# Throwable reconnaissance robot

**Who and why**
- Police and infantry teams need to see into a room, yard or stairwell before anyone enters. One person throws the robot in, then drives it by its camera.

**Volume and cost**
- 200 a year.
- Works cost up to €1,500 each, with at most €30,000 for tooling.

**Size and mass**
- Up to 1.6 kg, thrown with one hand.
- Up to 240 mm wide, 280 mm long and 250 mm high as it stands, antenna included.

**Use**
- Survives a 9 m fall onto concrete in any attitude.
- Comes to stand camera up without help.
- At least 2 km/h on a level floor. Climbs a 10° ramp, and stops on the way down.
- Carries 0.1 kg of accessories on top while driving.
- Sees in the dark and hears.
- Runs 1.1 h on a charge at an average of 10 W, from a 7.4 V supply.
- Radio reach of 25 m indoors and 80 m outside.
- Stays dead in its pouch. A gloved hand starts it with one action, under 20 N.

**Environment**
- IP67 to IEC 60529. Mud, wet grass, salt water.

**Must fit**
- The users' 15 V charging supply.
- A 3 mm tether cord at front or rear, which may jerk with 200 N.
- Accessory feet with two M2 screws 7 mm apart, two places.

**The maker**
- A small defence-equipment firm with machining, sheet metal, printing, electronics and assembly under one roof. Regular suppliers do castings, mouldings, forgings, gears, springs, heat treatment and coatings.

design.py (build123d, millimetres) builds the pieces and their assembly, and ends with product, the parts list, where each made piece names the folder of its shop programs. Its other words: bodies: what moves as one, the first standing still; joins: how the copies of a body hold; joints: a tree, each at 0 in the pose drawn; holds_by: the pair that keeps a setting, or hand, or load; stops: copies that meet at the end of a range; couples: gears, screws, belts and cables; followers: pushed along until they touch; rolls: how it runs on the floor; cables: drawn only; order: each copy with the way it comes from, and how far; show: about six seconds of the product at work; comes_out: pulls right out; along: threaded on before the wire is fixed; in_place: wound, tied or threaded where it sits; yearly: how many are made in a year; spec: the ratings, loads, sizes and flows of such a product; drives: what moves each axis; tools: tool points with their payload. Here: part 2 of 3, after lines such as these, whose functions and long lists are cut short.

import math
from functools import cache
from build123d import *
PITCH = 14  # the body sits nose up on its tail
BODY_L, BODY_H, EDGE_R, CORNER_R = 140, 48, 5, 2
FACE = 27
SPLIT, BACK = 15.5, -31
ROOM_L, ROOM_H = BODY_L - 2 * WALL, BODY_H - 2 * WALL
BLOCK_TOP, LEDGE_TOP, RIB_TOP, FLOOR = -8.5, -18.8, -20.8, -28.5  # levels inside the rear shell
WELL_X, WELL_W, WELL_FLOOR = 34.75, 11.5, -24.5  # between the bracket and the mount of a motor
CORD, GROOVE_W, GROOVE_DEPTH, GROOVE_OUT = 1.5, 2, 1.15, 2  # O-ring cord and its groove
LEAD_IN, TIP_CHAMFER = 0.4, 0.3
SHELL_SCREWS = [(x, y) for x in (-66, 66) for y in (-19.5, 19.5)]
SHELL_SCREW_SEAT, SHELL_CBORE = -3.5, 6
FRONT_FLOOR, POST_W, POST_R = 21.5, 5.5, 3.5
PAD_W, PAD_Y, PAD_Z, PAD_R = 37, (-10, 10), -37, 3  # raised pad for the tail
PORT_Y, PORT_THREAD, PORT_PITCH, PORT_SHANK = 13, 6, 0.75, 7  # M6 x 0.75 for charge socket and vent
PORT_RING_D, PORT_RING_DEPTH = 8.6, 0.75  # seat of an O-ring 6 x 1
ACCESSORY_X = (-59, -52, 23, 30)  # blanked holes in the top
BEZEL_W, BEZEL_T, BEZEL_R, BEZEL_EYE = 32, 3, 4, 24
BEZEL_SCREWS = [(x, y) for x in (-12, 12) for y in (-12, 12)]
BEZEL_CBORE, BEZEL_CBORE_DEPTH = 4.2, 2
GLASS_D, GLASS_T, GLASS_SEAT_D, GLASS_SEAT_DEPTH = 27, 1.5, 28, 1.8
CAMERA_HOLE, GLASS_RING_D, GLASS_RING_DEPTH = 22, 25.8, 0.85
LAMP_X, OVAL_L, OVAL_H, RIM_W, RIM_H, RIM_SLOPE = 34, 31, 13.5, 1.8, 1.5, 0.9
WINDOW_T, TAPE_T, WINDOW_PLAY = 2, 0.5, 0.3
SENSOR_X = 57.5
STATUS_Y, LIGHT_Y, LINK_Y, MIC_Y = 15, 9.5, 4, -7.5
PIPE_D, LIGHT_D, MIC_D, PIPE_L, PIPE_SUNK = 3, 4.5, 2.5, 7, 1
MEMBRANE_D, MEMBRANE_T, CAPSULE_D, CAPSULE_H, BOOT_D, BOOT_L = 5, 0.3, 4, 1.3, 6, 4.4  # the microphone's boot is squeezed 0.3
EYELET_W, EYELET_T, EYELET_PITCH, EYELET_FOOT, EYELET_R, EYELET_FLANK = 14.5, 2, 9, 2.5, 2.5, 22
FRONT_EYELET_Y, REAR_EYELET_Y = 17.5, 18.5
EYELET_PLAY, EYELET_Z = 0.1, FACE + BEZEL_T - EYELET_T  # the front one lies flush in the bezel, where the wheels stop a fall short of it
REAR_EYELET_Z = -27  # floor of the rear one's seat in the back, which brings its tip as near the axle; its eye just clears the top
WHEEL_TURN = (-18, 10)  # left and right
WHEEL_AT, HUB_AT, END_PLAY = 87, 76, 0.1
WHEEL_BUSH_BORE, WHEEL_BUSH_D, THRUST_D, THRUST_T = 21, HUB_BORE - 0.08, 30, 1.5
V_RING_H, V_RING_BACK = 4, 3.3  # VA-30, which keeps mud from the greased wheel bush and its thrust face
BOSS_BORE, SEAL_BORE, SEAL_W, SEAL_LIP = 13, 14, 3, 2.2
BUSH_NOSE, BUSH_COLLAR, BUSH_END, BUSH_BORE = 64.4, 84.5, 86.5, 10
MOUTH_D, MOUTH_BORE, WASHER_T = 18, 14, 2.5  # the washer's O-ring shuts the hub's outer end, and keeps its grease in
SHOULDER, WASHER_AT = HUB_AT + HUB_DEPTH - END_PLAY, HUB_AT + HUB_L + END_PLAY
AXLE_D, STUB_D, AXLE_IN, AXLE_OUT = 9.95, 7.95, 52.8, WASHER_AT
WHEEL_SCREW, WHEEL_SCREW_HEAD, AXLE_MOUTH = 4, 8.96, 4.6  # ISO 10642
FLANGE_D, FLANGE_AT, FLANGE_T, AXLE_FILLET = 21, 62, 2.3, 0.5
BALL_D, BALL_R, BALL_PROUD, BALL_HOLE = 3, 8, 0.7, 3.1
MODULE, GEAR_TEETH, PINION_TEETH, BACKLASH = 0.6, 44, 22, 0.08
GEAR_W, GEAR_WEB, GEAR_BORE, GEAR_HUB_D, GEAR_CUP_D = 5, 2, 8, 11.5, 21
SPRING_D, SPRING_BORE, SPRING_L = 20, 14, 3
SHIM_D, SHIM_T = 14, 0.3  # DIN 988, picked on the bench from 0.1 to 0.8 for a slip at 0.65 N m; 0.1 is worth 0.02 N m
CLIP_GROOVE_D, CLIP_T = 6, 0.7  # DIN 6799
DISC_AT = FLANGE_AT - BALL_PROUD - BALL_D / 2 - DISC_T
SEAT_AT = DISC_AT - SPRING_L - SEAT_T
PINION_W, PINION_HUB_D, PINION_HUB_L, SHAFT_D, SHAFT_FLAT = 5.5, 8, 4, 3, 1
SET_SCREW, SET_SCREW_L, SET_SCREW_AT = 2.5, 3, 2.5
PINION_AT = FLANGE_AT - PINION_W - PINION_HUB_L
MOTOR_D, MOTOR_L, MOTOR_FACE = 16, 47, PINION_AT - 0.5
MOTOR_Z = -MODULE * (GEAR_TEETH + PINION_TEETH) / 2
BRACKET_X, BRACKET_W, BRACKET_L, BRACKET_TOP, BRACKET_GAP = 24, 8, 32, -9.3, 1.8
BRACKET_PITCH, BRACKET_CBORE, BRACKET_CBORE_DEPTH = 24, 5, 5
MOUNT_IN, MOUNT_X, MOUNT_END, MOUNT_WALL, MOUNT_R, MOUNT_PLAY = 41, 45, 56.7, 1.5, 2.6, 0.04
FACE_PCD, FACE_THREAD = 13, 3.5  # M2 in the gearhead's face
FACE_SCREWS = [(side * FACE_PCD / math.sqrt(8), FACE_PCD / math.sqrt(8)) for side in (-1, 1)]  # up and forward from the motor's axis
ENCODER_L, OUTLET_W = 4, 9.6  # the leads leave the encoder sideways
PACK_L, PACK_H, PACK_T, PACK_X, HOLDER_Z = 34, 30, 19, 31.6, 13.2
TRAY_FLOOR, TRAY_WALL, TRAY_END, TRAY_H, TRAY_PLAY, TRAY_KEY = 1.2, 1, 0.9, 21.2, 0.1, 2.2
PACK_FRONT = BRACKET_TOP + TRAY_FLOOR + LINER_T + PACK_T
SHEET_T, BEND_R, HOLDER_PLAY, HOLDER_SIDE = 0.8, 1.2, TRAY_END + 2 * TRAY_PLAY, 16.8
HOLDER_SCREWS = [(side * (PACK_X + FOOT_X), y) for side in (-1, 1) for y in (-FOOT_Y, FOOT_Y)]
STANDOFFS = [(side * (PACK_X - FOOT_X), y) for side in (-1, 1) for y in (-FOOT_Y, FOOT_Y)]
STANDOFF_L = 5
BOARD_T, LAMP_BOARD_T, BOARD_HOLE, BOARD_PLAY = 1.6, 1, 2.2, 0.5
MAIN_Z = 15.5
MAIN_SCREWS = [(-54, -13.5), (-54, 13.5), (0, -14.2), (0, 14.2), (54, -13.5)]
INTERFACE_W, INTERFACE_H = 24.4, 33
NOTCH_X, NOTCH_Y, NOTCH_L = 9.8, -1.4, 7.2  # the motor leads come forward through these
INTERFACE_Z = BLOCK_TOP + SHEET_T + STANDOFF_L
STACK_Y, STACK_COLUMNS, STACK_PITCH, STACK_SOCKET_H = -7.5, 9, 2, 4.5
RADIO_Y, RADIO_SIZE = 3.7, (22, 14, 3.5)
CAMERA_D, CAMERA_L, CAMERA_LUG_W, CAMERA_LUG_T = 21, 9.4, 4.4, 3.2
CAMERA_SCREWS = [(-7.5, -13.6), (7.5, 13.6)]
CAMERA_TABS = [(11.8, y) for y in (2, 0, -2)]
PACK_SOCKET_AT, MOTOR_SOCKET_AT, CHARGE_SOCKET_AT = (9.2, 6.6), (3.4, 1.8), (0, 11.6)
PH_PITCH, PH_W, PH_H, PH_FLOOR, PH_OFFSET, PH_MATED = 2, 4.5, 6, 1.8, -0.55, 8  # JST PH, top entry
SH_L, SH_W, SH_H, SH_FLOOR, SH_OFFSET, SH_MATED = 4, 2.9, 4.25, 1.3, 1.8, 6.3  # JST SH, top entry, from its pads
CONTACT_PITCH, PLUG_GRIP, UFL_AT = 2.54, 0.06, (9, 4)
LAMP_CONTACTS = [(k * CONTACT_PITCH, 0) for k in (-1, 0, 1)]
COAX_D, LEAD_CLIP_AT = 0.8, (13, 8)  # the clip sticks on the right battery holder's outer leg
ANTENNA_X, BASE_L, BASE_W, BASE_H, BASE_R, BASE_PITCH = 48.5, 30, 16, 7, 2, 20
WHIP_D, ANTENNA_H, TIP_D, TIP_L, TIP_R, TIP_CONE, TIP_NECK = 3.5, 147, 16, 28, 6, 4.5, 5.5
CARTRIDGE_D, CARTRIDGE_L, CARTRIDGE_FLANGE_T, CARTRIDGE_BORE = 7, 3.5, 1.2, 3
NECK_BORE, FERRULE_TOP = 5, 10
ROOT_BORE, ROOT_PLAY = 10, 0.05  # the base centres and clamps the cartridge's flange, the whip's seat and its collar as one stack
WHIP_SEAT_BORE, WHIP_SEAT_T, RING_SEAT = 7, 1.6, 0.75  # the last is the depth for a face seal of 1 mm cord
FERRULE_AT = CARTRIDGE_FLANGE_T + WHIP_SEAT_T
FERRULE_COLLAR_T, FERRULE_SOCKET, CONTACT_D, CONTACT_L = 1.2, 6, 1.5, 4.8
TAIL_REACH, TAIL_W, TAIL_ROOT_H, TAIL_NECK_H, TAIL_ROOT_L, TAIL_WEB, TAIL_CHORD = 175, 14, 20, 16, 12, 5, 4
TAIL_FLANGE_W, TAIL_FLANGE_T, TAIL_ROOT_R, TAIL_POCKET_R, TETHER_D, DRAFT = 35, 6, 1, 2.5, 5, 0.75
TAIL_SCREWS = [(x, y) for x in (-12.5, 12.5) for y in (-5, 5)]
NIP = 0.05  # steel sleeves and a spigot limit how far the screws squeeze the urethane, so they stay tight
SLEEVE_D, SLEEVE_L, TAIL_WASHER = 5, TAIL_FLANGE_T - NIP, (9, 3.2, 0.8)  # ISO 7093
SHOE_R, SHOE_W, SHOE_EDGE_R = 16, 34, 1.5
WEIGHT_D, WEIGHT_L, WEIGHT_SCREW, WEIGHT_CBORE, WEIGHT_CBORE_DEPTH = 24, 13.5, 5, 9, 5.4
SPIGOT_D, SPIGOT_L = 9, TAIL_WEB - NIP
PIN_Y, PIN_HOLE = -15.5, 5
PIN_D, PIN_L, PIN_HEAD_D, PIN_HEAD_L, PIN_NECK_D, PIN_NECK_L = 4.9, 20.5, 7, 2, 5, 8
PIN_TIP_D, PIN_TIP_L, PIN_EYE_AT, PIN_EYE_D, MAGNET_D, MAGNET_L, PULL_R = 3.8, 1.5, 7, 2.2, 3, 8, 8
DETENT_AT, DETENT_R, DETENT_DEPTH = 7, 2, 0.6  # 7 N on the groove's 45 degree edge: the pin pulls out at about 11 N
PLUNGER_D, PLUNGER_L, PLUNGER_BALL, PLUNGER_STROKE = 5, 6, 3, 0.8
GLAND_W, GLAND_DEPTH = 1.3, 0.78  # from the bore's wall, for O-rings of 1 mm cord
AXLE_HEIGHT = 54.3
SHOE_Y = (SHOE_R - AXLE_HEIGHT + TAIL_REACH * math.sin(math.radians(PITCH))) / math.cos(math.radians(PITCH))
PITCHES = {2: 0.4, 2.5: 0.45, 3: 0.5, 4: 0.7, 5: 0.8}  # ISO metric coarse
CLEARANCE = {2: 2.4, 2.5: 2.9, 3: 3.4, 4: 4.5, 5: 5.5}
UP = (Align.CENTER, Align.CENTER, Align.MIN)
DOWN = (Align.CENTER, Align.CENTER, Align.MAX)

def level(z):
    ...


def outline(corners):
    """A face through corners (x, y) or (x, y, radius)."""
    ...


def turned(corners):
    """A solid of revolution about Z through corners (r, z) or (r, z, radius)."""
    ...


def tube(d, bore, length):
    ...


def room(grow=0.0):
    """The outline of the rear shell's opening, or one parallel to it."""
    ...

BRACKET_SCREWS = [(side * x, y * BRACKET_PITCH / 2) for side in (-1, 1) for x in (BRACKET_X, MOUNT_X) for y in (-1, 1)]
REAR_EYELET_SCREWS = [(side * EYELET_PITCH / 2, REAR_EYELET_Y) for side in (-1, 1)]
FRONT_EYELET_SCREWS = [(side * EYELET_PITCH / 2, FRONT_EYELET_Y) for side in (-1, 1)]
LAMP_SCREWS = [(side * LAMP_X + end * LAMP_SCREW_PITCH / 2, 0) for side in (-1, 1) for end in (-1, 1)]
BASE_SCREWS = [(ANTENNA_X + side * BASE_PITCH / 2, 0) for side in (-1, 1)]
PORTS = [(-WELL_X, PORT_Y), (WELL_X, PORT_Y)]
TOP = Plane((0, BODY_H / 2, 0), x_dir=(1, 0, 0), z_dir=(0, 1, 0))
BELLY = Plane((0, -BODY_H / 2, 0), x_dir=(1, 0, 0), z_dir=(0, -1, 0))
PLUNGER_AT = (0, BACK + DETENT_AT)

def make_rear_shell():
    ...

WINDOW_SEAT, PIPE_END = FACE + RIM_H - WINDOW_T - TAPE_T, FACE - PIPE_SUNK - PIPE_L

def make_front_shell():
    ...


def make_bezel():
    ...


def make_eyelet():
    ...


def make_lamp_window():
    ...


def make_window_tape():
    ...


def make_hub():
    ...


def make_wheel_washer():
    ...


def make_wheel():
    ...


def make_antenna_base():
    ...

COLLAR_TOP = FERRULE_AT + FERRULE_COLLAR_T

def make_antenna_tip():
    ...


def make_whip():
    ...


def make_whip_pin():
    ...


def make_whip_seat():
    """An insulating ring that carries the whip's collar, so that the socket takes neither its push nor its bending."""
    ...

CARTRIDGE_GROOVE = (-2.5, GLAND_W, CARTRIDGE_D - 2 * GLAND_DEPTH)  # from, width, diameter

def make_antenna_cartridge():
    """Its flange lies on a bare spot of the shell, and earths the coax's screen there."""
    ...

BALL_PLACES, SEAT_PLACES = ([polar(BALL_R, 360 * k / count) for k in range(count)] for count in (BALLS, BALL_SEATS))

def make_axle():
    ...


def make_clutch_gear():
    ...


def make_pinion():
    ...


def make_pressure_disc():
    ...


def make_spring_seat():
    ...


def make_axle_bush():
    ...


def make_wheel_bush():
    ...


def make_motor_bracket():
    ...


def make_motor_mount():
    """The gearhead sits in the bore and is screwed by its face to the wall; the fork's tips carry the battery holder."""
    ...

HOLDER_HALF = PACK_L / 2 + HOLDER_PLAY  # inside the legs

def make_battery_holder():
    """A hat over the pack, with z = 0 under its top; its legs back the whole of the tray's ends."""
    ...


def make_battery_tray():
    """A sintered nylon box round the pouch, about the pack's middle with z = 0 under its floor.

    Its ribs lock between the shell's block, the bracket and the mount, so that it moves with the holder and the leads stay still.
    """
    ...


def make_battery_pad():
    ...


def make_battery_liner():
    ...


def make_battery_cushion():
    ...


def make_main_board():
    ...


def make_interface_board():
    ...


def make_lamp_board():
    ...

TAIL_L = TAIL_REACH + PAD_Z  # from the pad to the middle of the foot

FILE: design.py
def make_tail_arm():
    """An I beam of 55 Shore D urethane: stiff against the drives' torque, it folds aside in a fall and springs back.

    The flange lies on z = 0, the beam trails along -Z, and the foot is a tyre round the weights. The mould parts at x = 0.
    """
    slope = math.tan(math.radians(DRAFT))
    root, neck, half, ear, r = TAIL_ROOT_H / 2, TAIL_NECK_H / 2, TAIL_W / 2, TAIL_FLANGE_W / 2, TAIL_POCKET_R
    side = outline([(root, 1), (root, -TAIL_ROOT_L), (SHOE_Y + neck, -TAIL_L), (SHOE_Y - neck, -TAIL_L), (-root, -TAIL_ROOT_L), (-root, 1)])
    flank = [(ear, 0), (ear, slope * (ear - half) - TAIL_FLANGE_T), (half, -TAIL_FLANGE_T, TAIL_ROOT_R), (half, -TAIL_L - 1)]
    plan = outline(flank + [(-x, *rest) for x, *rest in flank[::-1]])
    start, end, high, low = -TAIL_FLANGE_T - TAIL_ROOT_R - 1, SHOE_R + 1 - TAIL_L, root - TAIL_CHORD, neck - TAIL_CHORD
    middle = SHOE_Y * (end + TAIL_ROOT_L) / (TAIL_ROOT_L - TAIL_L)
    pocket = outline([(high, start, r), (middle + low, end, r), (middle - low, end, r), (-high, start, r)])
    lip, cup, rim = SHOE_W / 2, WEIGHT_D / 2, SHOE_R - slope * SHOE_W / 2
    tyre = turned([(0, -lip), (rim, -lip, SHOE_EDGE_R), (SHOE_R, 0), (rim, lip, SHOE_EDGE_R), (0, lip)])
    socket = turned([(0, TAIL_WEB / 2), (cup, TAIL_WEB / 2), (cup + slope * lip, lip + TAIL_WEB / 2), (0, lip + TAIL_WEB / 2)])
    with BuildPart() as part:
        extrude(Plane.YZ * side, ear + 1, both=True, taper=DRAFT)
        extrude(Plane.XZ * plan, TAIL_ROOT_H, both=True, mode=Mode.INTERSECT)
        for way in (-1, 1):
            face = Plane.YZ.offset(way * TAIL_WEB / 2) * pocket
            add(Solid.extrude_taper(face if way > 0 else -face, (way * half, 0, 0), -DRAFT), mode=Mode.SUBTRACT)
        with Locations((0, SHOE_Y, -TAIL_L)):
            add(tyre, rotation=(0, 90, 0))
            with Locations(Rot(0, 90, 0), Rot(0, -90, 0)):
                add(socket, mode=Mode.SUBTRACT)
        with Locations(*TAIL_SCREWS):
            Hole(SLEEVE_D / 2, TAIL_FLANGE_T)
        with Locations(Plane.YZ):
            with Locations((SHOE_Y, -TAIL_L)):
                Hole(SPIGOT_D / 2 + 0.1)
            with Locations((middle, end + TETHER_D)):
                Hole(TETHER_D / 2)
    return part.part


WEIGHT_PROFILE = [(WEIGHT_D / 2 - LEAD_IN, 0), (WEIGHT_D / 2, LEAD_IN), (WEIGHT_D / 2, WEIGHT_L - LEAD_IN), (WEIGHT_D / 2 - LEAD_IN, WEIGHT_L)]
SPIGOT_PROFILE = [(SPIGOT_D / 2 - LEAD_IN, -SPIGOT_L), (SPIGOT_D / 2, LEAD_IN - SPIGOT_L), (SPIGOT_D / 2, 0)]


def make_tail_weight():
    seat, hole = WEIGHT_L - WEIGHT_CBORE_DEPTH, CLEARANCE[WEIGHT_SCREW] / 2
    return turned([(hole, 0), *WEIGHT_PROFILE, (WEIGHT_CBORE / 2, WEIGHT_L), (WEIGHT_CBORE / 2, seat), (hole, seat)])


def make_tapped_tail_weight():
    return turned([(WEIGHT_SCREW / 2, -SPIGOT_L), *SPIGOT_PROFILE, *WEIGHT_PROFILE, (WEIGHT_SCREW / 2, WEIGHT_L)])


MAGNET_BORE, DETENT_ROOT = MAGNET_D + 0.1, PIN_D / 2 - DETENT_DEPTH


def pin_profile():
    """The switch pin's corners from its tip outward; its collar bears on z = 0."""
    r, head, neck, end = PIN_D / 2, PIN_HEAD_D / 2, PIN_NECK_D / 2, PIN_HEAD_L + PIN_NECK_L
    return [(PIN_TIP_D / 2, -PIN_L), (r, PIN_TIP_L - PIN_L), (r, 0), (head, 0), (head, PIN_HEAD_L), (neck, PIN_HEAD_L), (neck, end - 0.5), (neck - 0.5, end)]


def make_switch_pin():
    blank = turned([(0, MAGNET_L - PIN_L), (MAGNET_BORE / 2, MAGNET_L - PIN_L), (MAGNET_BORE / 2, -PIN_L), *pin_profile(), (0, PIN_HEAD_L + PIN_NECK_L)])
    with BuildPart() as part:
        add(blank)
        with Locations(level(-DETENT_AT)):
            Torus(DETENT_ROOT + DETENT_R, DETENT_R, mode=Mode.SUBTRACT)
        with Locations(Plane.YZ):
            with Locations((0, PIN_EYE_AT)):
                Hole(PIN_EYE_D / 2)
    return part.part


# Bought parts


def stepped(*steps):
    """Cylinders (diameter, from, to) on the Z axis."""
    with BuildPart() as part:
        for d, low, high in steps:
            with Locations((0, 0, low)):
                Cylinder(d / 2, high - low, align=UP)
    return part.part


def make_cap_screw(d, length):
    head, key = {2: (3.8, 1.5), 2.5: (4.5, 2), 3: (5.5, 2.5), 5: (8.5, 4)}[d]
    blank = turned([(0, -length), (0.38 * d, -length), (d / 2, 0.12 * d - length), (d / 2, 0), (head / 2, 0), (head / 2, 0.9 * d), (head / 2 - 0.08 * d, d), (0, d)])
    with BuildPart() as part:
        add(blank)
        with BuildSketch(level(d)):
            RegularPolygon(key / 2, 6, major_radius=False)
        extrude(amount=-0.55 * d, mode=Mode.SUBTRACT)
    return part.part


def make_pan_screw(length):
    blank = turned([(0, -length), (0.75, -length), (1, 0.24 - length), (1, 0), (2, 0), (2, 0.7), (1.2, 1.6), (0, 1.6)])
    with BuildPart() as part:
        add(blank)
        with BuildSketch(level(1.6)):
            Rectangle(2, 0.5)
            Rectangle(0.5, 2)
        extrude(amount=-0.9, mode=Mode.SUBTRACT)
    return part.part


def make_set_screw():
    with BuildPart() as part:
        Cylinder(SET_SCREW / 2, SET_SCREW_L, align=DOWN)
        chamfer(part.edges().sort_by(Axis.Z)[0], 0.3)
        with BuildSketch():
            RegularPolygon(0.65, 6, major_radius=False)
        extrude(amount=-1.2, mode=Mode.SUBTRACT)
    return part.part


def make_wheel_screw(length=10):
    r, head = WHEEL_SCREW / 2, WHEEL_SCREW_HEAD / 2
    blank = turned([(0, -length), (r - 0.5, -length), (r, 0.5 - length), (r, r - head), (head, 0), (0, 0)])
    with BuildPart() as part:
        add(blank)
        with BuildSketch():
            RegularPolygon(1.25, 6, major_radius=False)
        extrude(amount=-1.8, mode=Mode.SUBTRACT)
    return part.part


def make_plunger():
    """The threaded case, with its nose on z = 0 and the ball toward +Z."""
    r, bore = PLUNGER_D / 2, PLUNGER_BALL / 2 + 0.02
    blank = turned([(0, -PLUNGER_L), (r, -PLUNGER_L), (r, -0.5), (r - 0.5, 0), (bore, 0), (bore, -PLUNGER_BALL - 0.2), (0, -PLUNGER_BALL - 0.2)])
    with BuildPart() as part:
        add(blank)
        with BuildSketch(level(-PLUNGER_L)):
            RegularPolygon(1.25, 6, major_radius=False)
        extrude(amount=1.5, mode=Mode.SUBTRACT)
    return part.part


def make_e_clip(groove, outside):
    with BuildPart() as part:
        with BuildSketch():
            Circle(outside / 2)
            Circle(groove / 2, mode=Mode.SUBTRACT)
            Polygon((0, -0.42 * groove), (outside, -0.42 * groove), (outside, 0.42 * groove), (0, 0.42 * groove), align=None, mode=Mode.SUBTRACT)
        extrude(amount=CLIP_T)
    return part.part


def make_shaft_seal():
    r, lip = SEAL_BORE / 2, AXLE_D / 2 - 0.15
    return turned([(r, 0), (r, SEAL_W), (r - 0.7, SEAL_W), (r - 0.7, 0.9), (lip + 1, 0.9), (lip + 0.6, SEAL_LIP), (lip, SEAL_LIP), (lip + 0.5, 0)])


def make_v_ring():
    """Stretched onto the boss's step, with its back on z = 0; its lip is bent against the hub's flange."""
    r, out, lip = THRUST_D / 2 - 0.5, THRUST_D / 2 + V_RING_H, HUB_AT - BODY_L / 2 + 0.15
    return turned([(r, 0), (out, 0), (out, V_RING_BACK), (r + 1.6, V_RING_BACK), (out, lip - 0.6), (out - 0.3, lip), (r, V_RING_BACK + 0.4)])


def make_ring(radius, cord):
    with BuildPart() as part:
        Torus(radius, cord / 2)
    return part.part


def make_shell_seal():
    path = room(GROOVE_OUT).outer_wire()
    with BuildPart() as part:
        with BuildSketch(Plane(path @ 0, z_dir=path % 0)):
            Circle(CORD / 2)
        sweep(path=path)
    return part.part


def make_ball(d):
    with BuildPart() as part:
        Sphere(d / 2)
    return part.part


def make_gearmotor():
    """Encoder, motor and planetary head, with the head's face on z = 0."""
    can = ENCODER_L - MOTOR_L
    case = stepped((MOTOR_D - 1, -MOTOR_L, can), (MOTOR_D, can, -19.5), (MOTOR_D - 1, -19.5, -19), (MOTOR_D, -19, 0))
    with BuildPart() as part:
        add(case)
        with Locations((0, 0, can - ENCODER_L / 2)):
            Box(MOTOR_D / 2, OUTLET_W, ENCODER_L - 1, align=(Align.MAX, Align.CENTER, Align.CENTER))
        Cylinder(SHAFT_D / 2 + 0.01, 6, align=DOWN, mode=Mode.SUBTRACT)
        with Locations(*[(-z, y) for y, z in FACE_SCREWS]):
            Hole(1, FACE_THREAD)
    return part.part


def make_gearmotor_shaft():
    shaft = stepped((SHAFT_D - 0.02, -6, FLANGE_AT - MOTOR_FACE))
    with BuildPart() as part:
        add(shaft)
        with Locations((SHAFT_FLAT, 0, 0.5)):
            Box(SHAFT_D, SHAFT_D, 20, align=(Align.MIN, Align.CENTER, Align.MIN), mode=Mode.SUBTRACT)
    return part.part


def make_battery():
    with BuildPart() as part:
        Box(PACK_L, PACK_H, PACK_T, align=DOWN)
        fillet(part.edges(), 1.5)
    return part.part


def make_standoff():
    with BuildPart() as part:
        with BuildSketch():
            RegularPolygon(2, 6, major_radius=False, rotation=30)
        extrude(amount=STANDOFF_L)
        Cylinder(1, 4, align=DOWN)
        with Locations(level(STANDOFF_L)):
            Hole(1, 4.2)
    return part.part


def stack_pins():
    return GridLocations(STACK_PITCH, STACK_PITCH, STACK_COLUMNS, 2)


STACK_GAP = MAIN_Z - INTERFACE_Z - BOARD_T


def make_stack_header():
    with BuildPart() as part:
        for z in (0, STACK_GAP - STACK_SOCKET_H - 2):
            with Locations((0, 0, z)):
                Box(STACK_COLUMNS * STACK_PITCH, 2 * STACK_PITCH, 1.5, align=UP)
        with stack_pins():
            Box(0.5, 0.5, STACK_GAP - 1, align=UP)
    return part.part


def make_stack_socket():
    with BuildPart() as part:
        Box(STACK_COLUMNS * STACK_PITCH + 0.4, 2 * STACK_PITCH, STACK_SOCKET_H, align=DOWN)
        with Locations((0, 0, -0.5)):
            with stack_pins():
                Box(0.7, 0.7, STACK_SOCKET_H, align=DOWN, mode=Mode.SUBTRACT)
        with BuildSketch(level(-STACK_SOCKET_H)):  # funnels catch pins that stand 0.55 off
            with stack_pins():
                Rectangle(1.6, 1.6)
        extrude(amount=0.8, taper=30, mode=Mode.SUBTRACT)
    return part.part


def make_radio():
    with BuildPart() as part:
        Box(*RADIO_SIZE[:2], 1, align=DOWN)
        with Locations((-1.5, 0)):
            Box(RADIO_SIZE[0] - 5, RADIO_SIZE[1] - 2, RADIO_SIZE[2], align=DOWN)  # shield can
        with Locations(UFL_AT):
            Cylinder(1, 2.5, align=DOWN)  # U.FL socket
    return part.part


def make_camera():
    with BuildPart() as part:
        Cylinder(CAMERA_D / 2, CAMERA_L, align=UP)
        chamfer(part.edges().sort_by(Axis.Z)[-1], 2 * LEAD_IN)
        with BuildSketch():
            SlotCenterPoint((0, 0), CAMERA_SCREWS[1], CAMERA_LUG_W)
            with Locations(*CAMERA_SCREWS):
                Circle(1, mode=Mode.SUBTRACT)
        extrude(amount=CAMERA_LUG_T)
        with Locations(*CAMERA_TABS):  # soldered beside the body, once the lugs are screwed down
            Box(3.2, 0.8, 0.3, align=UP)
        with BuildSketch(level(CAMERA_L)):
            RectangleRounded(12, 9, 1)
        extrude(amount=-2, mode=Mode.SUBTRACT)
        Cylinder(3.2, CAMERA_L - 0.4, align=UP)
        with Locations(level(CAMERA_L - 0.4)):
            Hole(1.5, 0.6)
    return part.part


def make_port(head):
    """A fitting with an M6 x 0.75 shank and a hexagon that squeezes its O-ring."""
    shank = stepped((PORT_THREAD, -PORT_SHANK, 0), (PORT_THREAD + 1, 0, head))
    with BuildPart() as part:
        add(shank)
        with BuildSketch():
            RegularPolygon(5, 6, major_radius=False)
        extrude(amount=2)
        with Locations(level(head)):
            Hole(2, 2)
    return part.part


def make_charge_cap():
    r = (PORT_THREAD + 1) / 2
    return turned([(r - 0.1, 2), (r + 1.3, 2), (r + 1.3, 7, 1), (0, 7), (0, 5), (r - 0.1, 5)])


def make_coax_socket():
    """A sleeve, pressed in as far as its flange. Its mouth stands clear of the whip's contact, which only sprung fingers touch."""
    mouth = CARTRIDGE_FLANGE_T + 0.5
    body = stepped((CARTRIDGE_BORE + 0.03, -CARTRIDGE_L, CARTRIDGE_FLANGE_T), (CARTRIDGE_BORE + 1.5, CARTRIDGE_FLANGE_T, mouth))
    with BuildPart() as part:
        add(body)
        with Locations(level(mouth)):
            CounterBoreHole(CONTACT_D / 2, CONTACT_D / 2 + 0.15, 2, CONTACT_L - 0.5)
    return part.part


def make_microphone_boot():
    """It stands on the board round the capsule, and is squeezed against the membrane's rim: the capsule hears the port, and not the hull."""
    r, pocket, duct = BOOT_D / 2, CAPSULE_D / 2, MIC_D / 2
    return turned([(pocket, 0), (r, 0), (r, BOOT_L), (duct, BOOT_L), (duct, CAPSULE_H), (pocket, CAPSULE_H)])


def make_lead_clip():
    """Sticks on x = 0; the lead snaps in along Z."""
    with BuildPart() as part:
        with BuildSketch():
            Rectangle(0.5, 6, align=(Align.MIN, Align.CENTER))
            Rectangle(1.8, 2.4, align=(Align.MIN, Align.CENTER))
            with Locations((1, 0)):
                Circle(COAX_D / 2, mode=Mode.SUBTRACT)
                Rectangle(1, 0.5, align=(Align.MIN, Align.CENTER), mode=Mode.SUBTRACT)
        extrude(amount=3, both=True)
    return part.part


def make_lamp_contact():
    """Three sprung pins, as the lamp board presses them in."""
    with BuildPart() as part:
        Box(3 * CONTACT_PITCH, CONTACT_PITCH, 2.2, align=UP)
        with Locations(*LAMP_CONTACTS):
            Cylinder(0.55, FRONT_FLOOR - LAMP_BOARD_T - MAIN_Z - BOARD_T, align=UP)
    return part.part


def make_ph_plug(ways, grip=PLUG_GRIP):
    """About the middle of its contacts; the key on its long side fits one way round."""
    length = PH_PITCH * ways + 1.9
    with BuildPart() as part:
        with BuildSketch(level(PH_FLOOR)):
            with Locations((0, PH_OFFSET)):
                Rectangle(length - 1 + grip, PH_W - 1)
            with Locations((0, PH_OFFSET + 0.5)):
                Rectangle(length - 4, PH_W - 1)
        extrude(amount=PH_MATED - PH_FLOOR)
        with Locations((0, PH_OFFSET, PH_MATED)):
            Box(length, PH_W, 1, align=DOWN)
    return part.part


def make_ph_socket(ways):
    plug = make_ph_plug(ways, 0)
    with BuildPart() as part:
        with Locations((0, PH_OFFSET)):
            Box(PH_PITCH * ways + 1.9, PH_W, PH_H, align=UP)
        add(plug, mode=Mode.SUBTRACT)
    return part.part


def make_sh_plug(grip=PLUG_GRIP):
    """Two ways, small enough to pass through the charge socket's thread; the rib on its side is the key."""
    with BuildPart() as part:
        with BuildSketch(level(SH_FLOOR)):
            with Locations((0, SH_OFFSET)):
                Rectangle(SH_L - 1 + grip, SH_W - 1.2)
            with Locations((0, SH_OFFSET + 0.3)):
                Rectangle(1, SH_W - 1.2)
        extrude(amount=SH_H - SH_FLOOR)
        with Locations((0, SH_OFFSET, SH_H)):
            Box(SH_L - 0.8, SH_W - 0.1, SH_MATED - SH_H, align=UP)
    return part.part


def make_sh_socket():
    plug = make_sh_plug(0)
    with BuildPart() as part:
        with Locations((0, SH_OFFSET)):
            Box(SH_L, SH_W, SH_H, align=UP)
        add(plug, mode=Mode.SUBTRACT)
    return part.part


# Where everything stands
BODY = Pos(0, 0, AXLE_HEIGHT) * Rot(90 - PITCH, 0, 0)
SIDES = [BODY * Rot(0, 0, 180), BODY]  # the left drive is the right one turned half round
AXES = [side * Rot(0, 90, 0) for side in SIDES]
WHEELS = [axis * Rot(0, 0, turn) for axis, turn in zip(AXES, WHEEL_TURN)]
MOTORS = [axis * Pos(-MOTOR_Z, 0, 0) for axis in AXES]
SPUR = GEAR_TEETH / PINION_TEETH
PINIONS = [motor * Rot(0, 0, 180 / PINION_TEETH - SPUR * turn) for motor, turn in zip(MOTORS, WHEEL_TURN)]
ROOF = BODY * TOP.location
MAST = ROOF * Pos(ANTENNA_X, 0, 0)
BEHIND = Rot(0, 180, 0)
SHOE = BODY * Pos(0, SHOE_Y, -TAIL_REACH)
PIN = BODY * Pos(0, PIN_Y, BACK) * BEHIND
PLUNGER = BODY * BELLY.location * Pos(*PLUNGER_AT, -PLUNGER_L) * BEHIND
BALL_OUT = BODY_H / 2 + PIN_Y - PLUNGER_L - DETENT_ROOT  # how far the plunger's ball stands out, in the pin's groove
CHARGE, VENT = (BODY * Pos(x, y, BACK) * BEHIND for x, y in PORTS)
LAMPS = (-LAMP_X, LAMP_X)
PACK_FLANKS = [Rot(0, 0, turn) * Pos(PACK_H / 2, 0, 0) * Rot(0, 90, 0) for turn in (90, -90)]


def at(x, y, z):
    return BODY * Pos(x, y, z)


PACK_SOCKETS, MOTOR_SOCKETS = ([at(side * x, y, INTERFACE_Z + BOARD_T) * Rot(0, 0, -90 * side) for side in (-1, 1)] for x, y in (PACK_SOCKET_AT, MOTOR_SOCKET_AT))
CHARGE_LEAD_SOCKET = at(*CHARGE_SOCKET_AT, INTERFACE_Z + BOARD_T)
HOLDER_LEG = PACK_X + HOLDER_HALF + SHEET_T


if __name__ == "__main__":
    wheel, hub, axle, gear, pinion = make_wheel(), make_hub(), make_axle(), make_clutch_gear(), make_pinion()
    disc, seat, bush, wheel_bush = make_pressure_disc(), make_spring_seat(), make_axle_bush(), make_wheel_bush()
    bracket, holder, pad, lamp_board = make_motor_bracket(), make_battery_holder(), make_battery_pad(), make_lamp_board()
    eyelet, window, tape, liner = make_eyelet(), make_lamp_window(), make_window_tape(), make_battery_liner()
    mount, tray, cushion, wheel_washer = make_motor_mount(), make_battery_tray(), make_battery_cushion(), make_wheel_washer()
    seal, v_ring, port_ring, shim = make_shaft_seal(), make_v_ring(), make_ring((PORT_THREAD + 1) / 2, 1), tube(SHIM_D, GEAR_BORE, SHIM_T)
    ball, spring, clutch_clip = make_ball(BALL_D), tube(SPRING_D, SPRING_BORE, SPRING_L), make_e_clip(CLIP_GROOVE_D, 12)
    motor, shaft, set_screw, battery, standoff = make_gearmotor(), make_gearmotor_shaft(), make_set_screw(), make_battery(), make_standoff()
    wheel_screw, tail_washer, sleeve, pipe = make_wheel_screw(), tube(*TAIL_WASHER), tube(SLEEVE_D, TAIL_WASHER[1], SLEEVE_L), stepped((PIPE_D - 0.05, -PIPE_L, 0))
    m2x4, m2x6, m2x10 = (make_cap_screw(2, length) for length in (4, 6, 10))
    m25x12, m3x12, m3x25 = make_cap_screw(2.5, 12), make_cap_screw(3, 12), make_cap_screw(3, 25)
    pan3, pan4, pan5 = (make_pan_screw(length) for length in (3, 4, 5))
    pack_socket, pack_plug, motor_socket, motor_plug = make_ph_socket(3), make_ph_plug(3), make_ph_socket(6), make_ph_plug(6)
    lamp_contact, hub_ring = make_lamp_contact(), make_ring((MOUTH_BORE - GLAND_DEPTH) / 2, 1)
    assembly = Compound(children=[
        BODY * make_rear_shell(),  # Rear shell-1
        BODY * make_front_shell(),  # Front shell-1
        at(0, 0, SPLIT - GROOVE_DEPTH / 2) * make_shell_seal(),  # Shell seal-1
        *[at(x, y, SHELL_SCREW_SEAT) * BEHIND * m3x25 for x, y in SHELL_SCREWS],  # Shell screw
        at(0, 0, FACE) * make_bezel(),  # Bezel-1
        at(0, 0, FACE + GLASS_SEAT_DEPTH) * stepped((GLASS_D, -GLASS_T, 0)),  # Camera glass-1
        at(0, 0, FACE + (GLASS_SEAT_DEPTH - GLASS_T - GLASS_RING_DEPTH) / 2) * make_ring((CAMERA_HOLE + CORD) / 2, CORD),  # Glass O-ring-1
        *[at(x, y, FACE + BEZEL_T - BEZEL_CBORE_DEPTH) * m2x4 for x, y in BEZEL_SCREWS],  # Bezel screw
        at(0, FRONT_EYELET_Y, EYELET_Z) * eyelet,  # Eyelet-1
        at(0, REAR_EYELET_Y, REAR_EYELET_Z - EYELET_T) * eyelet,  # Eyelet-2
        *[at(x, y, EYELET_Z + EYELET_T) * m2x6 for x, y in FRONT_EYELET_SCREWS],  # Front eyelet screw
        *[at(x, y, REAR_EYELET_Z - EYELET_T) * BEHIND * m2x6 for x, y in REAR_EYELET_SCREWS],  # Rear eyelet screw
        *[at(x, 0, WINDOW_SEAT) * tape for x in LAMPS],  # Window tape
        *[at(x, 0, WINDOW_SEAT + TAPE_T) * window for x in LAMPS],  # Lamp window
        *[at(SENSOR_X, y, FACE - PIPE_SUNK) * pipe for y in (STATUS_Y, LINK_Y)],  # Light pipe
        at(SENSOR_X, LIGHT_Y, FACE - PIPE_SUNK) * stepped((LIGHT_D - 0.05, -PIPE_L + 1, 0)),  # Light sensor lens-1
        at(SENSOR_X, MIC_Y, FRONT_FLOOR) * stepped((MEMBRANE_D, -MEMBRANE_T, 0)),  # Microphone membrane-1
        at(SENSOR_X, MIC_Y, MAIN_Z + BOARD_T) * make_microphone_boot(),  # Microphone boot-1
        *[at(x, 0, FRONT_FLOOR - LAMP_BOARD_T) * lamp_board for x in LAMPS],  # Lamp board
        *[at(x, y, FRONT_FLOOR - LAMP_BOARD_T) * BEHIND * pan4 for x, y in LAMP_SCREWS],  # Lamp screw
        at(0, 0, MAIN_Z) * make_main_board(),  # Main board-1
        at(0, 0, MAIN_Z + BOARD_T) * make_camera(),  # Camera-1
        *[at(x, y, MAIN_Z) * BEHIND * pan4 for x, y in CAMERA_SCREWS],  # Camera screw
        at(0, RADIO_Y, MAIN_Z) * make_radio(),  # Radio module-1
        at(0, STACK_Y, MAIN_Z) * make_stack_socket(),  # Stacking socket-1
        *[at(x, y, MAIN_Z) * BEHIND * pan5 for x, y in MAIN_SCREWS],  # Main board screw
        at(0, 0, INTERFACE_Z) * make_interface_board(),  # Interface board-1
        at(0, STACK_Y, INTERFACE_Z + BOARD_T) * make_stack_header(),  # Stacking header-1
        *[place * pack_socket for place in PACK_SOCKETS],  # Battery socket
        *[place * pack_plug for place in PACK_SOCKETS],  # Battery plug
        *[place * motor_socket for place in MOTOR_SOCKETS],  # Motor socket
        *[place * motor_plug for place in MOTOR_SOCKETS],  # Motor plug
        CHARGE_LEAD_SOCKET * make_sh_socket(),  # Charge lead socket-1
        CHARGE_LEAD_SOCKET * make_sh_plug(),  # Charge lead plug-1
        *[at(x, 0, MAIN_Z + BOARD_T) * lamp_contact for x in LAMPS],  # Lamp contact
        *[at(x, y, BLOCK_TOP + SHEET_T) * standoff for x, y in STANDOFFS],  # Standoff
        *[at(x, y, INTERFACE_Z + BOARD_T) * pan5 for x, y in STANDOFFS],  # Interface board screw
        *[side * Pos(PACK_X, 0, PACK_FRONT) * battery for side in SIDES],  # Battery
        *[side * Pos(PACK_X, 0, BRACKET_TOP) * tray for side in SIDES],  # Battery tray
        *[side * Pos(PACK_X, 0, PACK_FRONT) * pad for side in SIDES],  # Battery pad
        *[side * Pos(PACK_X, 0, BRACKET_TOP + TRAY_FLOOR) * liner for side in SIDES],  # Battery liner
        *[side * Pos(PACK_X, 0, PACK_FRONT - PACK_T / 2) * flank * cushion for side in SIDES for flank in PACK_FLANKS],  # Battery cushion
        *[side * Pos(PACK_X, 0, HOLDER_Z) * holder for side in SIDES],  # Battery holder
        *[at(x, y, BRACKET_TOP + SHEET_T) * pan4 for x, y in HOLDER_SCREWS],  # Holder screw
        at(HOLDER_LEG, *LEAD_CLIP_AT) * make_lead_clip(),  # Lead clip-1
        *[place * Pos(0, 0, MOTOR_FACE) * motor for place in MOTORS],  # Gearmotor
        *[place * Pos(0, 0, MOTOR_FACE) * shaft for place in PINIONS],  # Gearmotor shaft
        *[place * Pos(0, 0, PINION_AT) * pinion for place in PINIONS],  # Pinion
        *[place * Pos(SHAFT_FLAT + SET_SCREW_L, 0, PINION_AT + SET_SCREW_AT) * Rot(0, 90, 0) * set_screw for place in PINIONS],  # Set screw
        *[side * mount for side in SIDES],  # Motor mount
        *[place * Pos(-z, y, MOTOR_FACE + MOUNT_WALL) * m2x4 for place in MOTORS for y, z in FACE_SCREWS],  # Motor screw
        *[side * Pos(BRACKET_X, 0, MOTOR_Z) * Rot(0, 90, 0) * Rot(0, 0, 90) * bracket for side in SIDES],  # Motor bracket
        *[at(x, y, BRACKET_TOP - BRACKET_CBORE_DEPTH) * m25x12 for x, y in BRACKET_SCREWS],  # Bracket screw
        *[axis * bush for axis in AXES],  # Axle bush
        *[axis * Pos(0, 0, BUSH_END) * seal for axis in AXES],  # Shaft seal
        *[place * axle for place in WHEELS],  # Axle
        *[place * Pos(0, 0, FLANGE_AT - GEAR_W) * gear for place in WHEELS],  # Clutch gear
        *[place * Pos(x, y, FLANGE_AT - BALL_PROUD) * ball for place in WHEELS for x, y in BALL_PLACES],  # Clutch ball
        *[place * Pos(0, 0, DISC_AT) * disc for place in WHEELS],  # Pressure disc
        *[place * Pos(0, 0, DISC_AT - SPRING_L) * spring for place in WHEELS],  # Wave spring
        *[place * Pos(0, 0, SEAT_AT) * seat for place in WHEELS],  # Spring seat
        *[place * Pos(0, 0, SEAT_AT - SHIM_T) * shim for place in WHEELS],  # Clutch shim
        *[place * Pos(0, 0, SEAT_AT - SHIM_T - CLIP_T) * clutch_clip for place in WHEELS],  # Clutch clip
        *[axis * wheel_bush for axis in AXES],  # Wheel bush
        *[axis * Pos(0, 0, BODY_L / 2) * v_ring for axis in AXES],  # V-ring
        *[place * Pos(0, 0, HUB_AT) * hub for place in WHEELS],  # Hub

        *[place * Pos(0, 0, WHEEL_AT) * wheel for place in WHEELS],  # Wheel
        *[place * Pos(0, 0, WASHER_AT) * wheel_washer for place in WHEELS],  # Wheel washer
        *[place * Pos(0, 0, WASHER_AT + WASHER_T / 2) * hub_ring for place in WHEELS],  # Hub O-ring
        *[place * Pos(0, 0, WASHER_AT + WASHER_T) * wheel_screw for place in WHEELS],  # Wheel screw
        MAST * make_antenna_cartridge(),  # Antenna cartridge-1
        MAST * make_coax_socket(),  # Coax socket-1
        MAST * Pos(0, 0, CARTRIDGE_GROOVE[0] + GLAND_W / 2) * make_ring(3.1, 1),  # Cartridge O-ring-1
        MAST * Pos(0, 0, RING_SEAT / 2) * make_ring((ROOT_BORE + 1) / 2, 1),  # Base O-ring-1
        MAST * Pos(0, 0, COLLAR_TOP + RING_SEAT / 2) * make_ring((NECK_BORE + 1) / 2, 1),  # Whip O-ring-1
        MAST * Pos(0, 0, CARTRIDGE_FLANGE_T) * make_whip_seat(),  # Whip seat-1
        MAST * Pos(0, 0, FERRULE_AT) * make_whip_pin(),  # Whip pin-1
        MAST * Pos(0, 0, FERRULE_TOP - FERRULE_SOCKET) * make_whip(),  # Whip-1
        MAST * Pos(0, 0, ANTENNA_H - TIP_L) * make_antenna_tip(),  # Antenna tip-1
        MAST * Pos(0, 0, NIP) * make_antenna_base(),  # Antenna base-1
        *[ROOF * Pos(x, y, NIP + BASE_H) * m2x10 for x, y in BASE_SCREWS],  # Antenna screw
        *[ROOF * Pos(x, 0, 0) * pan3 for x in ACCESSORY_X],  # Blanking screw
        CHARGE * make_port(5),  # Charge socket-1
        CHARGE * make_charge_cap(),  # Charge cap-1
        VENT * make_port(3),  # Vent-1
        *[place * Pos(0, 0, -PORT_RING_DEPTH / 2) * port_ring for place in (CHARGE, VENT)],  # Port O-ring
        at(0, 0, PAD_Z) * make_tail_arm(),  # Tail arm-1
        *[at(x, y, PAD_Z) * BEHIND * sleeve for x, y in TAIL_SCREWS],  # Tail sleeve
        *[at(x, y, PAD_Z - SLEEVE_L) * BEHIND * tail_washer for x, y in TAIL_SCREWS],  # Tail washer
        *[at(x, y, PAD_Z - SLEEVE_L - TAIL_WASHER[2]) * BEHIND * m3x12 for x, y in TAIL_SCREWS],  # Tail screw
        SHOE * Rot(0, 90, 0) * Pos(0, 0, SPIGOT_L / 2) * make_tail_weight(),  # Tail weight-1
        SHOE * Rot(0, -90, 0) * Pos(0, 0, SPIGOT_L / 2) * make_tapped_tail_weight(),  # Tapped tail weight-1
        SHOE * Rot(0, 90, 0) * Pos(0, 0, SPIGOT_L / 2 + WEIGHT_L - WEIGHT_CBORE_DEPTH) * make_cap_screw(WEIGHT_SCREW, 20),  # Weight screw-1
        PIN * make_switch_pin(),  # Switch pin-1
        PIN * Pos(0, 0, -PIN_L) * stepped((MAGNET_D, 0, MAGNET_L)),  # Magnet-1
        PLUNGER * make_plunger(),  # Plunger-1
        PLUNGER * Pos(0, 0, BALL_OUT - PLUNGER_BALL / 2) * make_ball(PLUNGER_BALL),  # Plunger ball-1
        PIN * Pos(0, 0, PIN_EYE_AT + PULL_R) * Rot(90, 0, 0) * make_ring(PULL_R, 1.2),  # Pull ring-1
    ])


def point(x, y, z):
    """A point of the body's frame, as it stands on the floor."""
    return list(at(x, y, z).position)


def way(x, y, z):
    return list(at(x, y, z).position - BODY.position)


def copies(name, count, first=1):
    return [f"{name}-{n}" for n in range(first, first + count)]


def made(name, material, finish):
    return {name: {"folder": name.lower().replace(" ", "_"), "material": material, "finish": finish}}


def screw(size, finish="blackened steel"):
    return {"bought": size, "material": "stainless steel 316", "finish": finish}


def connector(name, socket, plug, grams):
    return {f"{name} {half}": {"bought": text, "material": "PA6", "finish": "white plastic", "grams": grams} for half, text in (("socket", socket), ("plug", plug))}


def thread(male, d, pitch, low, high, place=(0, 0)):
    return {"male": male, "d": d, "pitch": pitch, "from": [*place, low], "to": [*place, high]}


def put(names, direction, travel):
    return {"put": names if isinstance(names, list) else [names], "from": direction, "travel": travel}


def cable(d, finish, *stations):
    return {"d": d, "finish": finish, "through": [["body", point(*p), way(*heading)] for p, heading in stations]}


FORWARD, BACKWARD, UPWARD, DOWNWARD = way(0, 0, 1), way(0, 0, -1), way(0, 1, 0), way(0, -1, 0)
TAN, ALUMINIUM, STRONG_ALUMINIUM = "#c49c84 paint", "aluminium 6061-T6", "aluminium 7075-T6"
HANDS = {1: ("left", -1), 2: ("right", 1)}


def drive_steps(n):
    """Bushes, seal and the axle with its clutch."""
    side = HANDS[n][1]
    outward, inward = [side, 0, 0], [-side, 0, 0]
    clip_way = list((WHEELS[n - 1] * Pos(-1, 0, 0)).position - BODY.position)
    return [
        put(f"Axle bush-{n}", outward, 30), put(f"Wheel bush-{n}", outward, 20), put(f"Shaft seal-{n}", outward, 10),
        {"group": f"clutch {n}", "steps": [
            {"put": [f"Axle-{n}"]}, put(f"Clutch gear-{n}", inward, 15), put(copies("Clutch ball", 6, 6 * n - 5), inward, 15),
            put(f"Pressure disc-{n}", inward, 15), put(f"Wave spring-{n}", inward, 15), put(f"Spring seat-{n}", inward, 10),
            put(f"Clutch shim-{n}", inward, 10), put(f"Clutch clip-{n}", clip_way, 15)]},
        {"put": [f"@clutch {n}"], "path": [way(-32 * side, 0, 0), way(0, 0, 40)]}]


def motor_steps(n):
    """The motor goes in on its mount, inboard of the clutch, and slides out into mesh until the mount meets the end of the bed."""
    side = HANDS[n][1]
    screw_way = list((PINIONS[n - 1] * Pos(1, 0, 0)).position - PINIONS[n - 1].position)
    return [
        {"group": f"motor {n}", "steps": [
            {"put": [f"Gearmotor-{n}", f"Gearmotor shaft-{n}"]}, put(f"Motor mount-{n}", [side, 0, 0], 25), put(copies("Motor screw", 2, 2 * n - 1), [side, 0, 0], 15),
            put(f"Pinion-{n}", [side, 0, 0], 15), put(f"Set screw-{n}", screw_way, 10)]},
        {"put": [f"@motor {n}"], "path": [way(-9.5 * side, 0, 0), way(0, 0, 50)]}]


def pack_steps(n):
    side = HANDS[n][1]
    cushions = [put(f"Battery cushion-{2 * n - 1}", way(0, side, 0), 5), put(f"Battery cushion-{2 * n}", way(0, -side, 0), 5)]
    foams = [put(f"Battery liner-{n}", BACKWARD, 10), put(f"Battery pad-{n}", FORWARD, 10), *cushions]
    return [{"group": f"pack {n}", "steps": [{"put": [f"Battery-{n}"]}, *foams, put(f"Battery tray-{n}", BACKWARD, 25)]}, put(f"@pack {n}", FORWARD, 30)]


def wheel_steps(n):
    outward = [HANDS[n][1], 0, 0]
    return [{"group": f"wheel {n}", "steps": [{"put": [f"Hub-{n}"]}, {"put": [f"Wheel-{n}"], "in_place": "poured"}]},
            put(f"V-ring-{n}", outward, 30), put(f"@wheel {n}", outward, 40),
            {"group": f"washer {n}", "steps": [{"put": [f"Wheel washer-{n}"]}, put(f"Hub O-ring-{n}", outward, 5)]},
            put(f"@washer {n}", outward, 25), put(f"Wheel screw-{n}", outward, 30)]


def wheel_copies(n):
    single = ("Wheel", "Hub", "Axle", "Clutch gear", "Pressure disc", "Wave spring", "Spring seat", "Clutch shim", "Clutch clip", "Wheel washer", "Hub O-ring", "Wheel screw")
    return [f"{name}-{n}" for name in single] + copies("Clutch ball", 6, 6 * n - 5)


PLUG_TOP = INTERFACE_Z + BOARD_T + PH_MATED


def pack_leads(side):
    """Plus, thermistor and minus swing up along the pack, long enough for the plug to be lifted."""
    x, y = PACK_SOCKET_AT
    face, turn, drop, lead = PACK_X - PACK_L / 2, 0.8, 3.5, []
    for k, colour in ((1, "red"), (0, "yellow"), (-1, "black")):
        r, pin, high = 4.6 - 1.2 * side * k, y + side * k * PH_PITCH, PLUG_TOP + drop
        lead.append(cable(1.1, f"{colour} plastic", ((side * (face + 0.5), turn - r, high), (-side, 0, 0)), ((side * (face - r), turn, high), (0, 1, 0)),
                          ((side * (face - r), pin - drop, high), (0, 1, 0)), ((side * x, pin, PLUG_TOP), (0, 0, -1))))
    return lead


def motor_leads(side):
    """Two for the winding, then the encoder's channels and its supply; they rise through the board's notch and arch over to the plug."""
    x, y = MOTOR_SOCKET_AT
    outlet, notch, lead = MOTOR_FACE - MOTOR_L + ENCODER_L / 2, INTERFACE_W / 2 - 1.4, []
    for k, colour in zip((2.5, 1.5, 0.5, -0.5, -1.5, -2.5), ("red", "white", "yellow", "green", "blue", "black")):
        row, pin = NOTCH_Y + 1.1 * side * k, y + side * k * PH_PITCH
        lead.append(cable(0.8, f"{colour} plastic", ((side * outlet, row, MOTOR_Z + MOTOR_D / 2), (0, 0, 1)),
                          ((side * notch, row, INTERFACE_Z), (0, 0, 1)), ((side * notch, row, PLUG_TOP - 3), (0, 0, 1)),
                          ((side * (x + 2.8), (row + 2 * pin) / 3, PLUG_TOP + 3), (-side, 0.22 * (pin - row), 0)), ((side * x, pin, PLUG_TOP), (0, 0, -1))))
    return lead


def charge_leads():
    """Along the top wall behind the left pack, then forward and over to the plug."""
    x, y, wall, low = CHARGE_SOCKET_AT[0], CHARGE_SOCKET_AT[1] + SH_OFFSET, ROOM_H / 2 - 1.1, BRACKET_TOP + 0.5
    top, lead = INTERFACE_Z + BOARD_T + SH_MATED, []
    for k, colour in ((-0.5, "red"), (0.5, "black")):
        lead.append(cable(0.8, f"{colour} plastic", ((k - WELL_X, PORT_Y, BACK + PORT_SHANK), (0, 0, 1)), ((k - WELL_X, wall + k, low - 5), (0, 0, 1)),
                          ((5 - WELL_X, wall + k, low), (1, 0, 0)), ((-19, wall + k, low), (1, 0, 0)), ((-10, wall + k, 0), (0.4, 0, 1)),
                          ((x - 4, y + 2 + 2 * k, top + 4), (1, -0.6, 0)), ((x + k, y, top), (0, 0, -1))))
    return lead


def antenna_lead():
    """Taut from the socket to the clip. The rest reaches the radio with the front shell laid open, and bows flat onto the holder, away from seal and gear."""
    (y, z), leg, lid = LEAD_CLIP_AT, HOLDER_LEG + 1, HOLDER_Z + SHEET_T + COAX_D
    return cable(COAX_D, "grey plastic", ((ANTENNA_X, BODY_H / 2 - CARTRIDGE_L, 0), (0, -1, 0)), ((leg - 0.5, HOLDER_SIDE + 0.4, 0), (0.7, -1, 0.2)),
                 ((leg, y, z - 3), (0, 0, 1)), ((leg, y, z + 3), (0, 0, 1)), ((leg - 2.5, y - 2.5, lid), (-1, -1.4, 0)), ((PACK_X, -7, lid), (-1, 0, 0)),
                 ((PACK_X - PACK_L / 2, 3, lid), (-1, 1, 0)), ((UFL_AT[0] + 0.7, RADIO_Y + UFL_AT[1] - 0.7, MAIN_Z - 2), (-1, 1, 0)))


GEARMOTOR = "DC gear motor 16 mm, 7.4 V 4.5 W, with 35:1 planetary head and magnetic encoder"
BALL_PLUNGER = {"bought": "short spring ball plunger M5 x 6, ball 3, stroke 0.8, 4 to 8 N", "finish": "stainless steel", "material": "stainless steel 303"}

product = {
    "name": "ESEBOT throwable reconnaissance robot",
    "yearly": 200,
    "pieces": {
        **made("Rear shell", STRONG_ALUMINIUM, TAN), **made("Front shell", ALUMINIUM, TAN), **made("Bezel", ALUMINIUM, TAN),
        **made("Eyelet", "stainless spring steel 301", "#2a2a30 paint"), **made("Lamp window", "PC", "clear"), **made("Window tape", "foam", "black foam"),
        **made("Wheel", "TPU", "#1e1e22 plastic"), **made("Hub", STRONG_ALUMINIUM, "aluminium"), **made("Axle", "stainless steel 420", "stainless steel"),
        **made("Clutch gear", "case-hardening steel 16MnCr5", "blackened steel"), **made("Pinion", "case-hardening steel 16MnCr5", "blackened steel"),
        **made("Pressure disc", "tool steel O1", "blackened steel"), **made("Spring seat", "stainless spring steel 301", "stainless steel"),
        **made("Axle bush", "phosphor bronze", "bronze"), **made("Wheel bush", "phosphor bronze", "bronze"), **made("Wheel washer", "stainless steel 303", "stainless steel"),
        **made("Motor mount", STRONG_ALUMINIUM, "aluminium"), **made("Motor bracket", STRONG_ALUMINIUM, "aluminium"), **made("Battery cushion", "foam", "dark grey foam"),
        **made("Battery holder", "stainless steel 420", "stainless steel"), **made("Battery pad", "foam", "dark grey foam"), **made("Battery liner", "foam", "dark grey foam"),
        **made("Battery tray", "PA12", "white plastic"), **made("Whip seat", "acetal (POM)", "white plastic"),
        **made("Main board", "FR4", "green plastic"), **made("Interface board", "FR4", "green plastic"), **made("Lamp board", "FR4", "black plastic"),
        **made("Antenna base", "acetal (POM)", "#20202a plastic"), **made("Antenna tip", "ABS", "#a8a8ac plastic"), **made("Whip pin", "brass C360", "nickel"),
        **made("Antenna cartridge", "brass C360", "nickel"), **made("Tail arm", "TPU", "#1e1e22 plastic"),
        **made("Tail weight", "stainless steel 303", "stainless steel"), **made("Tapped tail weight", "stainless steel 303", "stainless steel"),
        **made("Switch pin", "stainless steel 303", "stainless steel"),
        "Gearmotor": {"bought": GEARMOTOR, "finish": "steel", "material": "steel", "grams": 42,
                      "threads": [thread(False, 2, PITCHES[2], 0, -FACE_THREAD, (-z, y)) for y, z in FACE_SCREWS]},
        "Gearmotor shaft": {"bought": GEARMOTOR, "finish": "steel", "material": "steel", "grams": 1},
        "Battery": {"bought": "lithium polymer battery pack 2S 7.4 V 900 mAh with protection and balancing circuit and 10k thermistor", "finish": "blue plastic", "grams": 43},
        "Camera": {"bought": "board camera module 5 V 0.5 W with 120 degree lens", "finish": "#39435c plastic", "grams": 5,
                   "threads": [thread(False, 2, PITCHES[2], 0, CAMERA_LUG_T, place) for place in CAMERA_SCREWS]},
        "Radio module": {"bought": "video and control radio module 2.4 GHz 5 V 1.5 W", "finish": "nickel", "grams": 4},
        "Stacking header": {"bought": "board stacking header 2 x 9, 2 mm pitch, 3 A", "finish": "black plastic", "grams": 1.5},
        "Stacking socket": {"bought": "board stacking socket 2 x 9, 2 mm pitch, 3 A", "finish": "black plastic", "grams": 0.7},
        **connector("Battery", "JST B3B-PH-K header, 3 pins, 2 A", "JST PHR-3 plug, 3 pins, 2 A", 0.2),
        **connector("Motor", "JST B6B-PH-K header, 6 pins, 2 A", "JST PHR-6 plug, 6 pins, 2 A", 0.3),
        **connector("Charge lead", "JST BM02B-SRSS header, 2 pins, 1 A", "JST SHR-02V-S plug, 2 pins, 1 A", 0.1),
        "Lamp contact": {"bought": "spring-loaded connector, 3 pins, 2.54 mm pitch, 2 A, free height 4.2", "finish": "gold", "grams": 0.2},
        "Lead clip": {"bought": "self-adhesive wire clip 6 x 6 for 0.8 mm cable", "finish": "white plastic", "material": "PA6", "grams": 0.05},
        "Plunger": {**BALL_PLUNGER, "grams": 0.5, "threads": [thread(True, PLUNGER_D, PITCHES[PLUNGER_D], 0, -PLUNGER_L)]}, "Plunger ball": {**BALL_PLUNGER, "grams": 0.1},
        "Tail sleeve": {"bought": "compression limiter sleeve 3.2 x 5 x 6", "finish": "stainless steel", "material": "stainless steel 303", "grams": 0.5},
        "Camera glass": {"bought": "toughened glass window 27 x 1.5, coated", "finish": "clear", "material": "glass", "grams": 2},
        "Light pipe": {"bought": "light pipe 3 x 7, smoked", "finish": "#34343c plastic", "material": "PC", "grams": 0.1},
        "Light sensor lens": {"bought": "light pipe 4.5 x 6, smoked", "finish": "#101014 plastic", "material": "PC", "grams": 0.1},
        "Microphone membrane": {"bought": "self-adhesive acoustic membrane 5 mm", "finish": "black plastic", "material": "PET", "grams": 0.02},
        "Microphone boot": {"bought": "rubber holder for a 4 mm microphone capsule, 6 x 4.4, with sound duct", "finish": "black rubber", "material": "rubber EPDM", "grams": 0.1},
        "Whip": {"bought": "whip antenna, sheathed nickel-titanium braid 3.5 x 131", "finish": "#9a9aa0 plastic", "grams": 4},
        "Coax socket": {"bought": "sealed flanged coaxial socket 50 ohm with sprung contact, matching network and U.FL lead", "finish": "gold", "material": "brass", "grams": 0.3},
        "Charge socket": {"bought": "sealed charge socket M6, 2 poles, 15 V 1 A, IP67", "finish": "nickel", "material": "brass", "grams": 2, "threads": [thread(True, PORT_THREAD, PORT_PITCH, 0, -PORT_SHANK)]},
        "Charge cap": {"bought": "dust cap 7 mm", "finish": "black rubber", "material": "rubber EPDM", "grams": 0.3},
        "Vent": {"bought": "screw-in membrane vent M6, IP67", "finish": "stainless steel", "material": "stainless steel 316", "grams": 2, "threads": [thread(True, PORT_THREAD, PORT_PITCH, 0, -PORT_SHANK)]},
        "Standoff": {"bought": "hexagon standoff M2 x 5, male-female", "finish": "brass", "material": "brass", "grams": 0.5,
                     "threads": [thread(True, 2, PITCHES[2], 0, -4), thread(False, 2, PITCHES[2], STANDOFF_L, STANDOFF_L - 4.2)]},
        "Shaft seal": {"bought": "shaft seal 10 x 14 x 3", "finish": "black rubber", "material": "rubber FKM", "grams": 0.5},
        "V-ring": {"bought": "V-ring seal VA-30", "finish": "black rubber", "material": "rubber NBR", "grams": 2},
        "Wave spring": {"bought": "crest-to-crest wave spring 20 x 14, free length 6.3, 70 N at 3", "finish": "stainless steel", "material": "stainless spring steel 301", "grams": 1.5},
        "Clutch shim": {"bought": "shim ring DIN 988 8 x 14 x 0.3", "finish": "steel", "material": "steel", "grams": 0.25},
        "Clutch ball": {"bought": "BALL 3"}, "Clutch clip": {"bought": "DIN6799 6"}, "Magnet": {"bought": "MAGNET 3x8"},
        "Shell seal": {"bought": "O-ring 102 x 1.5", "finish": "black rubber", "material": "rubber NBR", "grams": 0.8},
        "Glass O-ring": {"bought": "ORING 22x1.5"}, "Cartridge O-ring": {"bought": "ORING 5.2x1"}, "Port O-ring": {"bought": "ORING 6x1"},
        "Base O-ring": {"bought": "ORING 10x1"}, "Whip O-ring": {"bought": "ORING 5x1"}, "Hub O-ring": {"bought": "ORING 12x1"},
        "Pull ring": {"bought": "split ring 16 x 1.2", "finish": "stainless steel", "material": "stainless steel 304", "grams": 0.5},
        "Shell screw": screw("ISO4762 M3x25"), "Bezel screw": screw("ISO4762 M2x4"), "Front eyelet screw": screw("ISO4762 M2x6", "stainless steel"),
        "Rear eyelet screw": screw("ISO4762 M2x6", "stainless steel"), "Lamp screw": screw("ISO7045 M2x4", "stainless steel"),
        "Main board screw": screw("ISO7045 M2x5", "stainless steel"), "Interface board screw": screw("ISO7045 M2x5", "stainless steel"),
        "Holder screw": screw("ISO7045 M2x4"), "Bracket screw": screw("ISO4762 M2.5x12"), "Set screw": {"bought": "ISO4026 M2.5x3", "finish": "blackened steel"},
        "Antenna screw": screw("ISO4762 M2x10", "stainless steel"), "Blanking screw": screw("ISO7045 M2x3"), "Tail screw": screw("ISO4762 M3x12"),
        "Tail washer": {**screw("large washer ISO 7093 3.2 x 9 x 0.8"), "grams": 0.35}, "Weight screw": screw("ISO4762 M5x20"), "Wheel screw": screw("ISO10642 M4x10"),
        "Motor screw": screw("ISO4762 M2x4"), "Camera screw": screw("ISO7045 M2x4", "stainless steel"),
    },
    "bodies": {
        "body": ["Rear shell-1"],
        **{f"{hand} wheel": wheel_copies(n) for n, (hand, _) in HANDS.items()},
        **{f"{hand} pinion": [f"Gearmotor shaft-{n}", f"Pinion-{n}", f"Set screw-{n}"] for n, (hand, _) in HANDS.items()},
        "switch pin": ["Switch pin-1", "Magnet-1", "Pull ring-1"],
        "detent": ["Plunger ball-1"],
    },
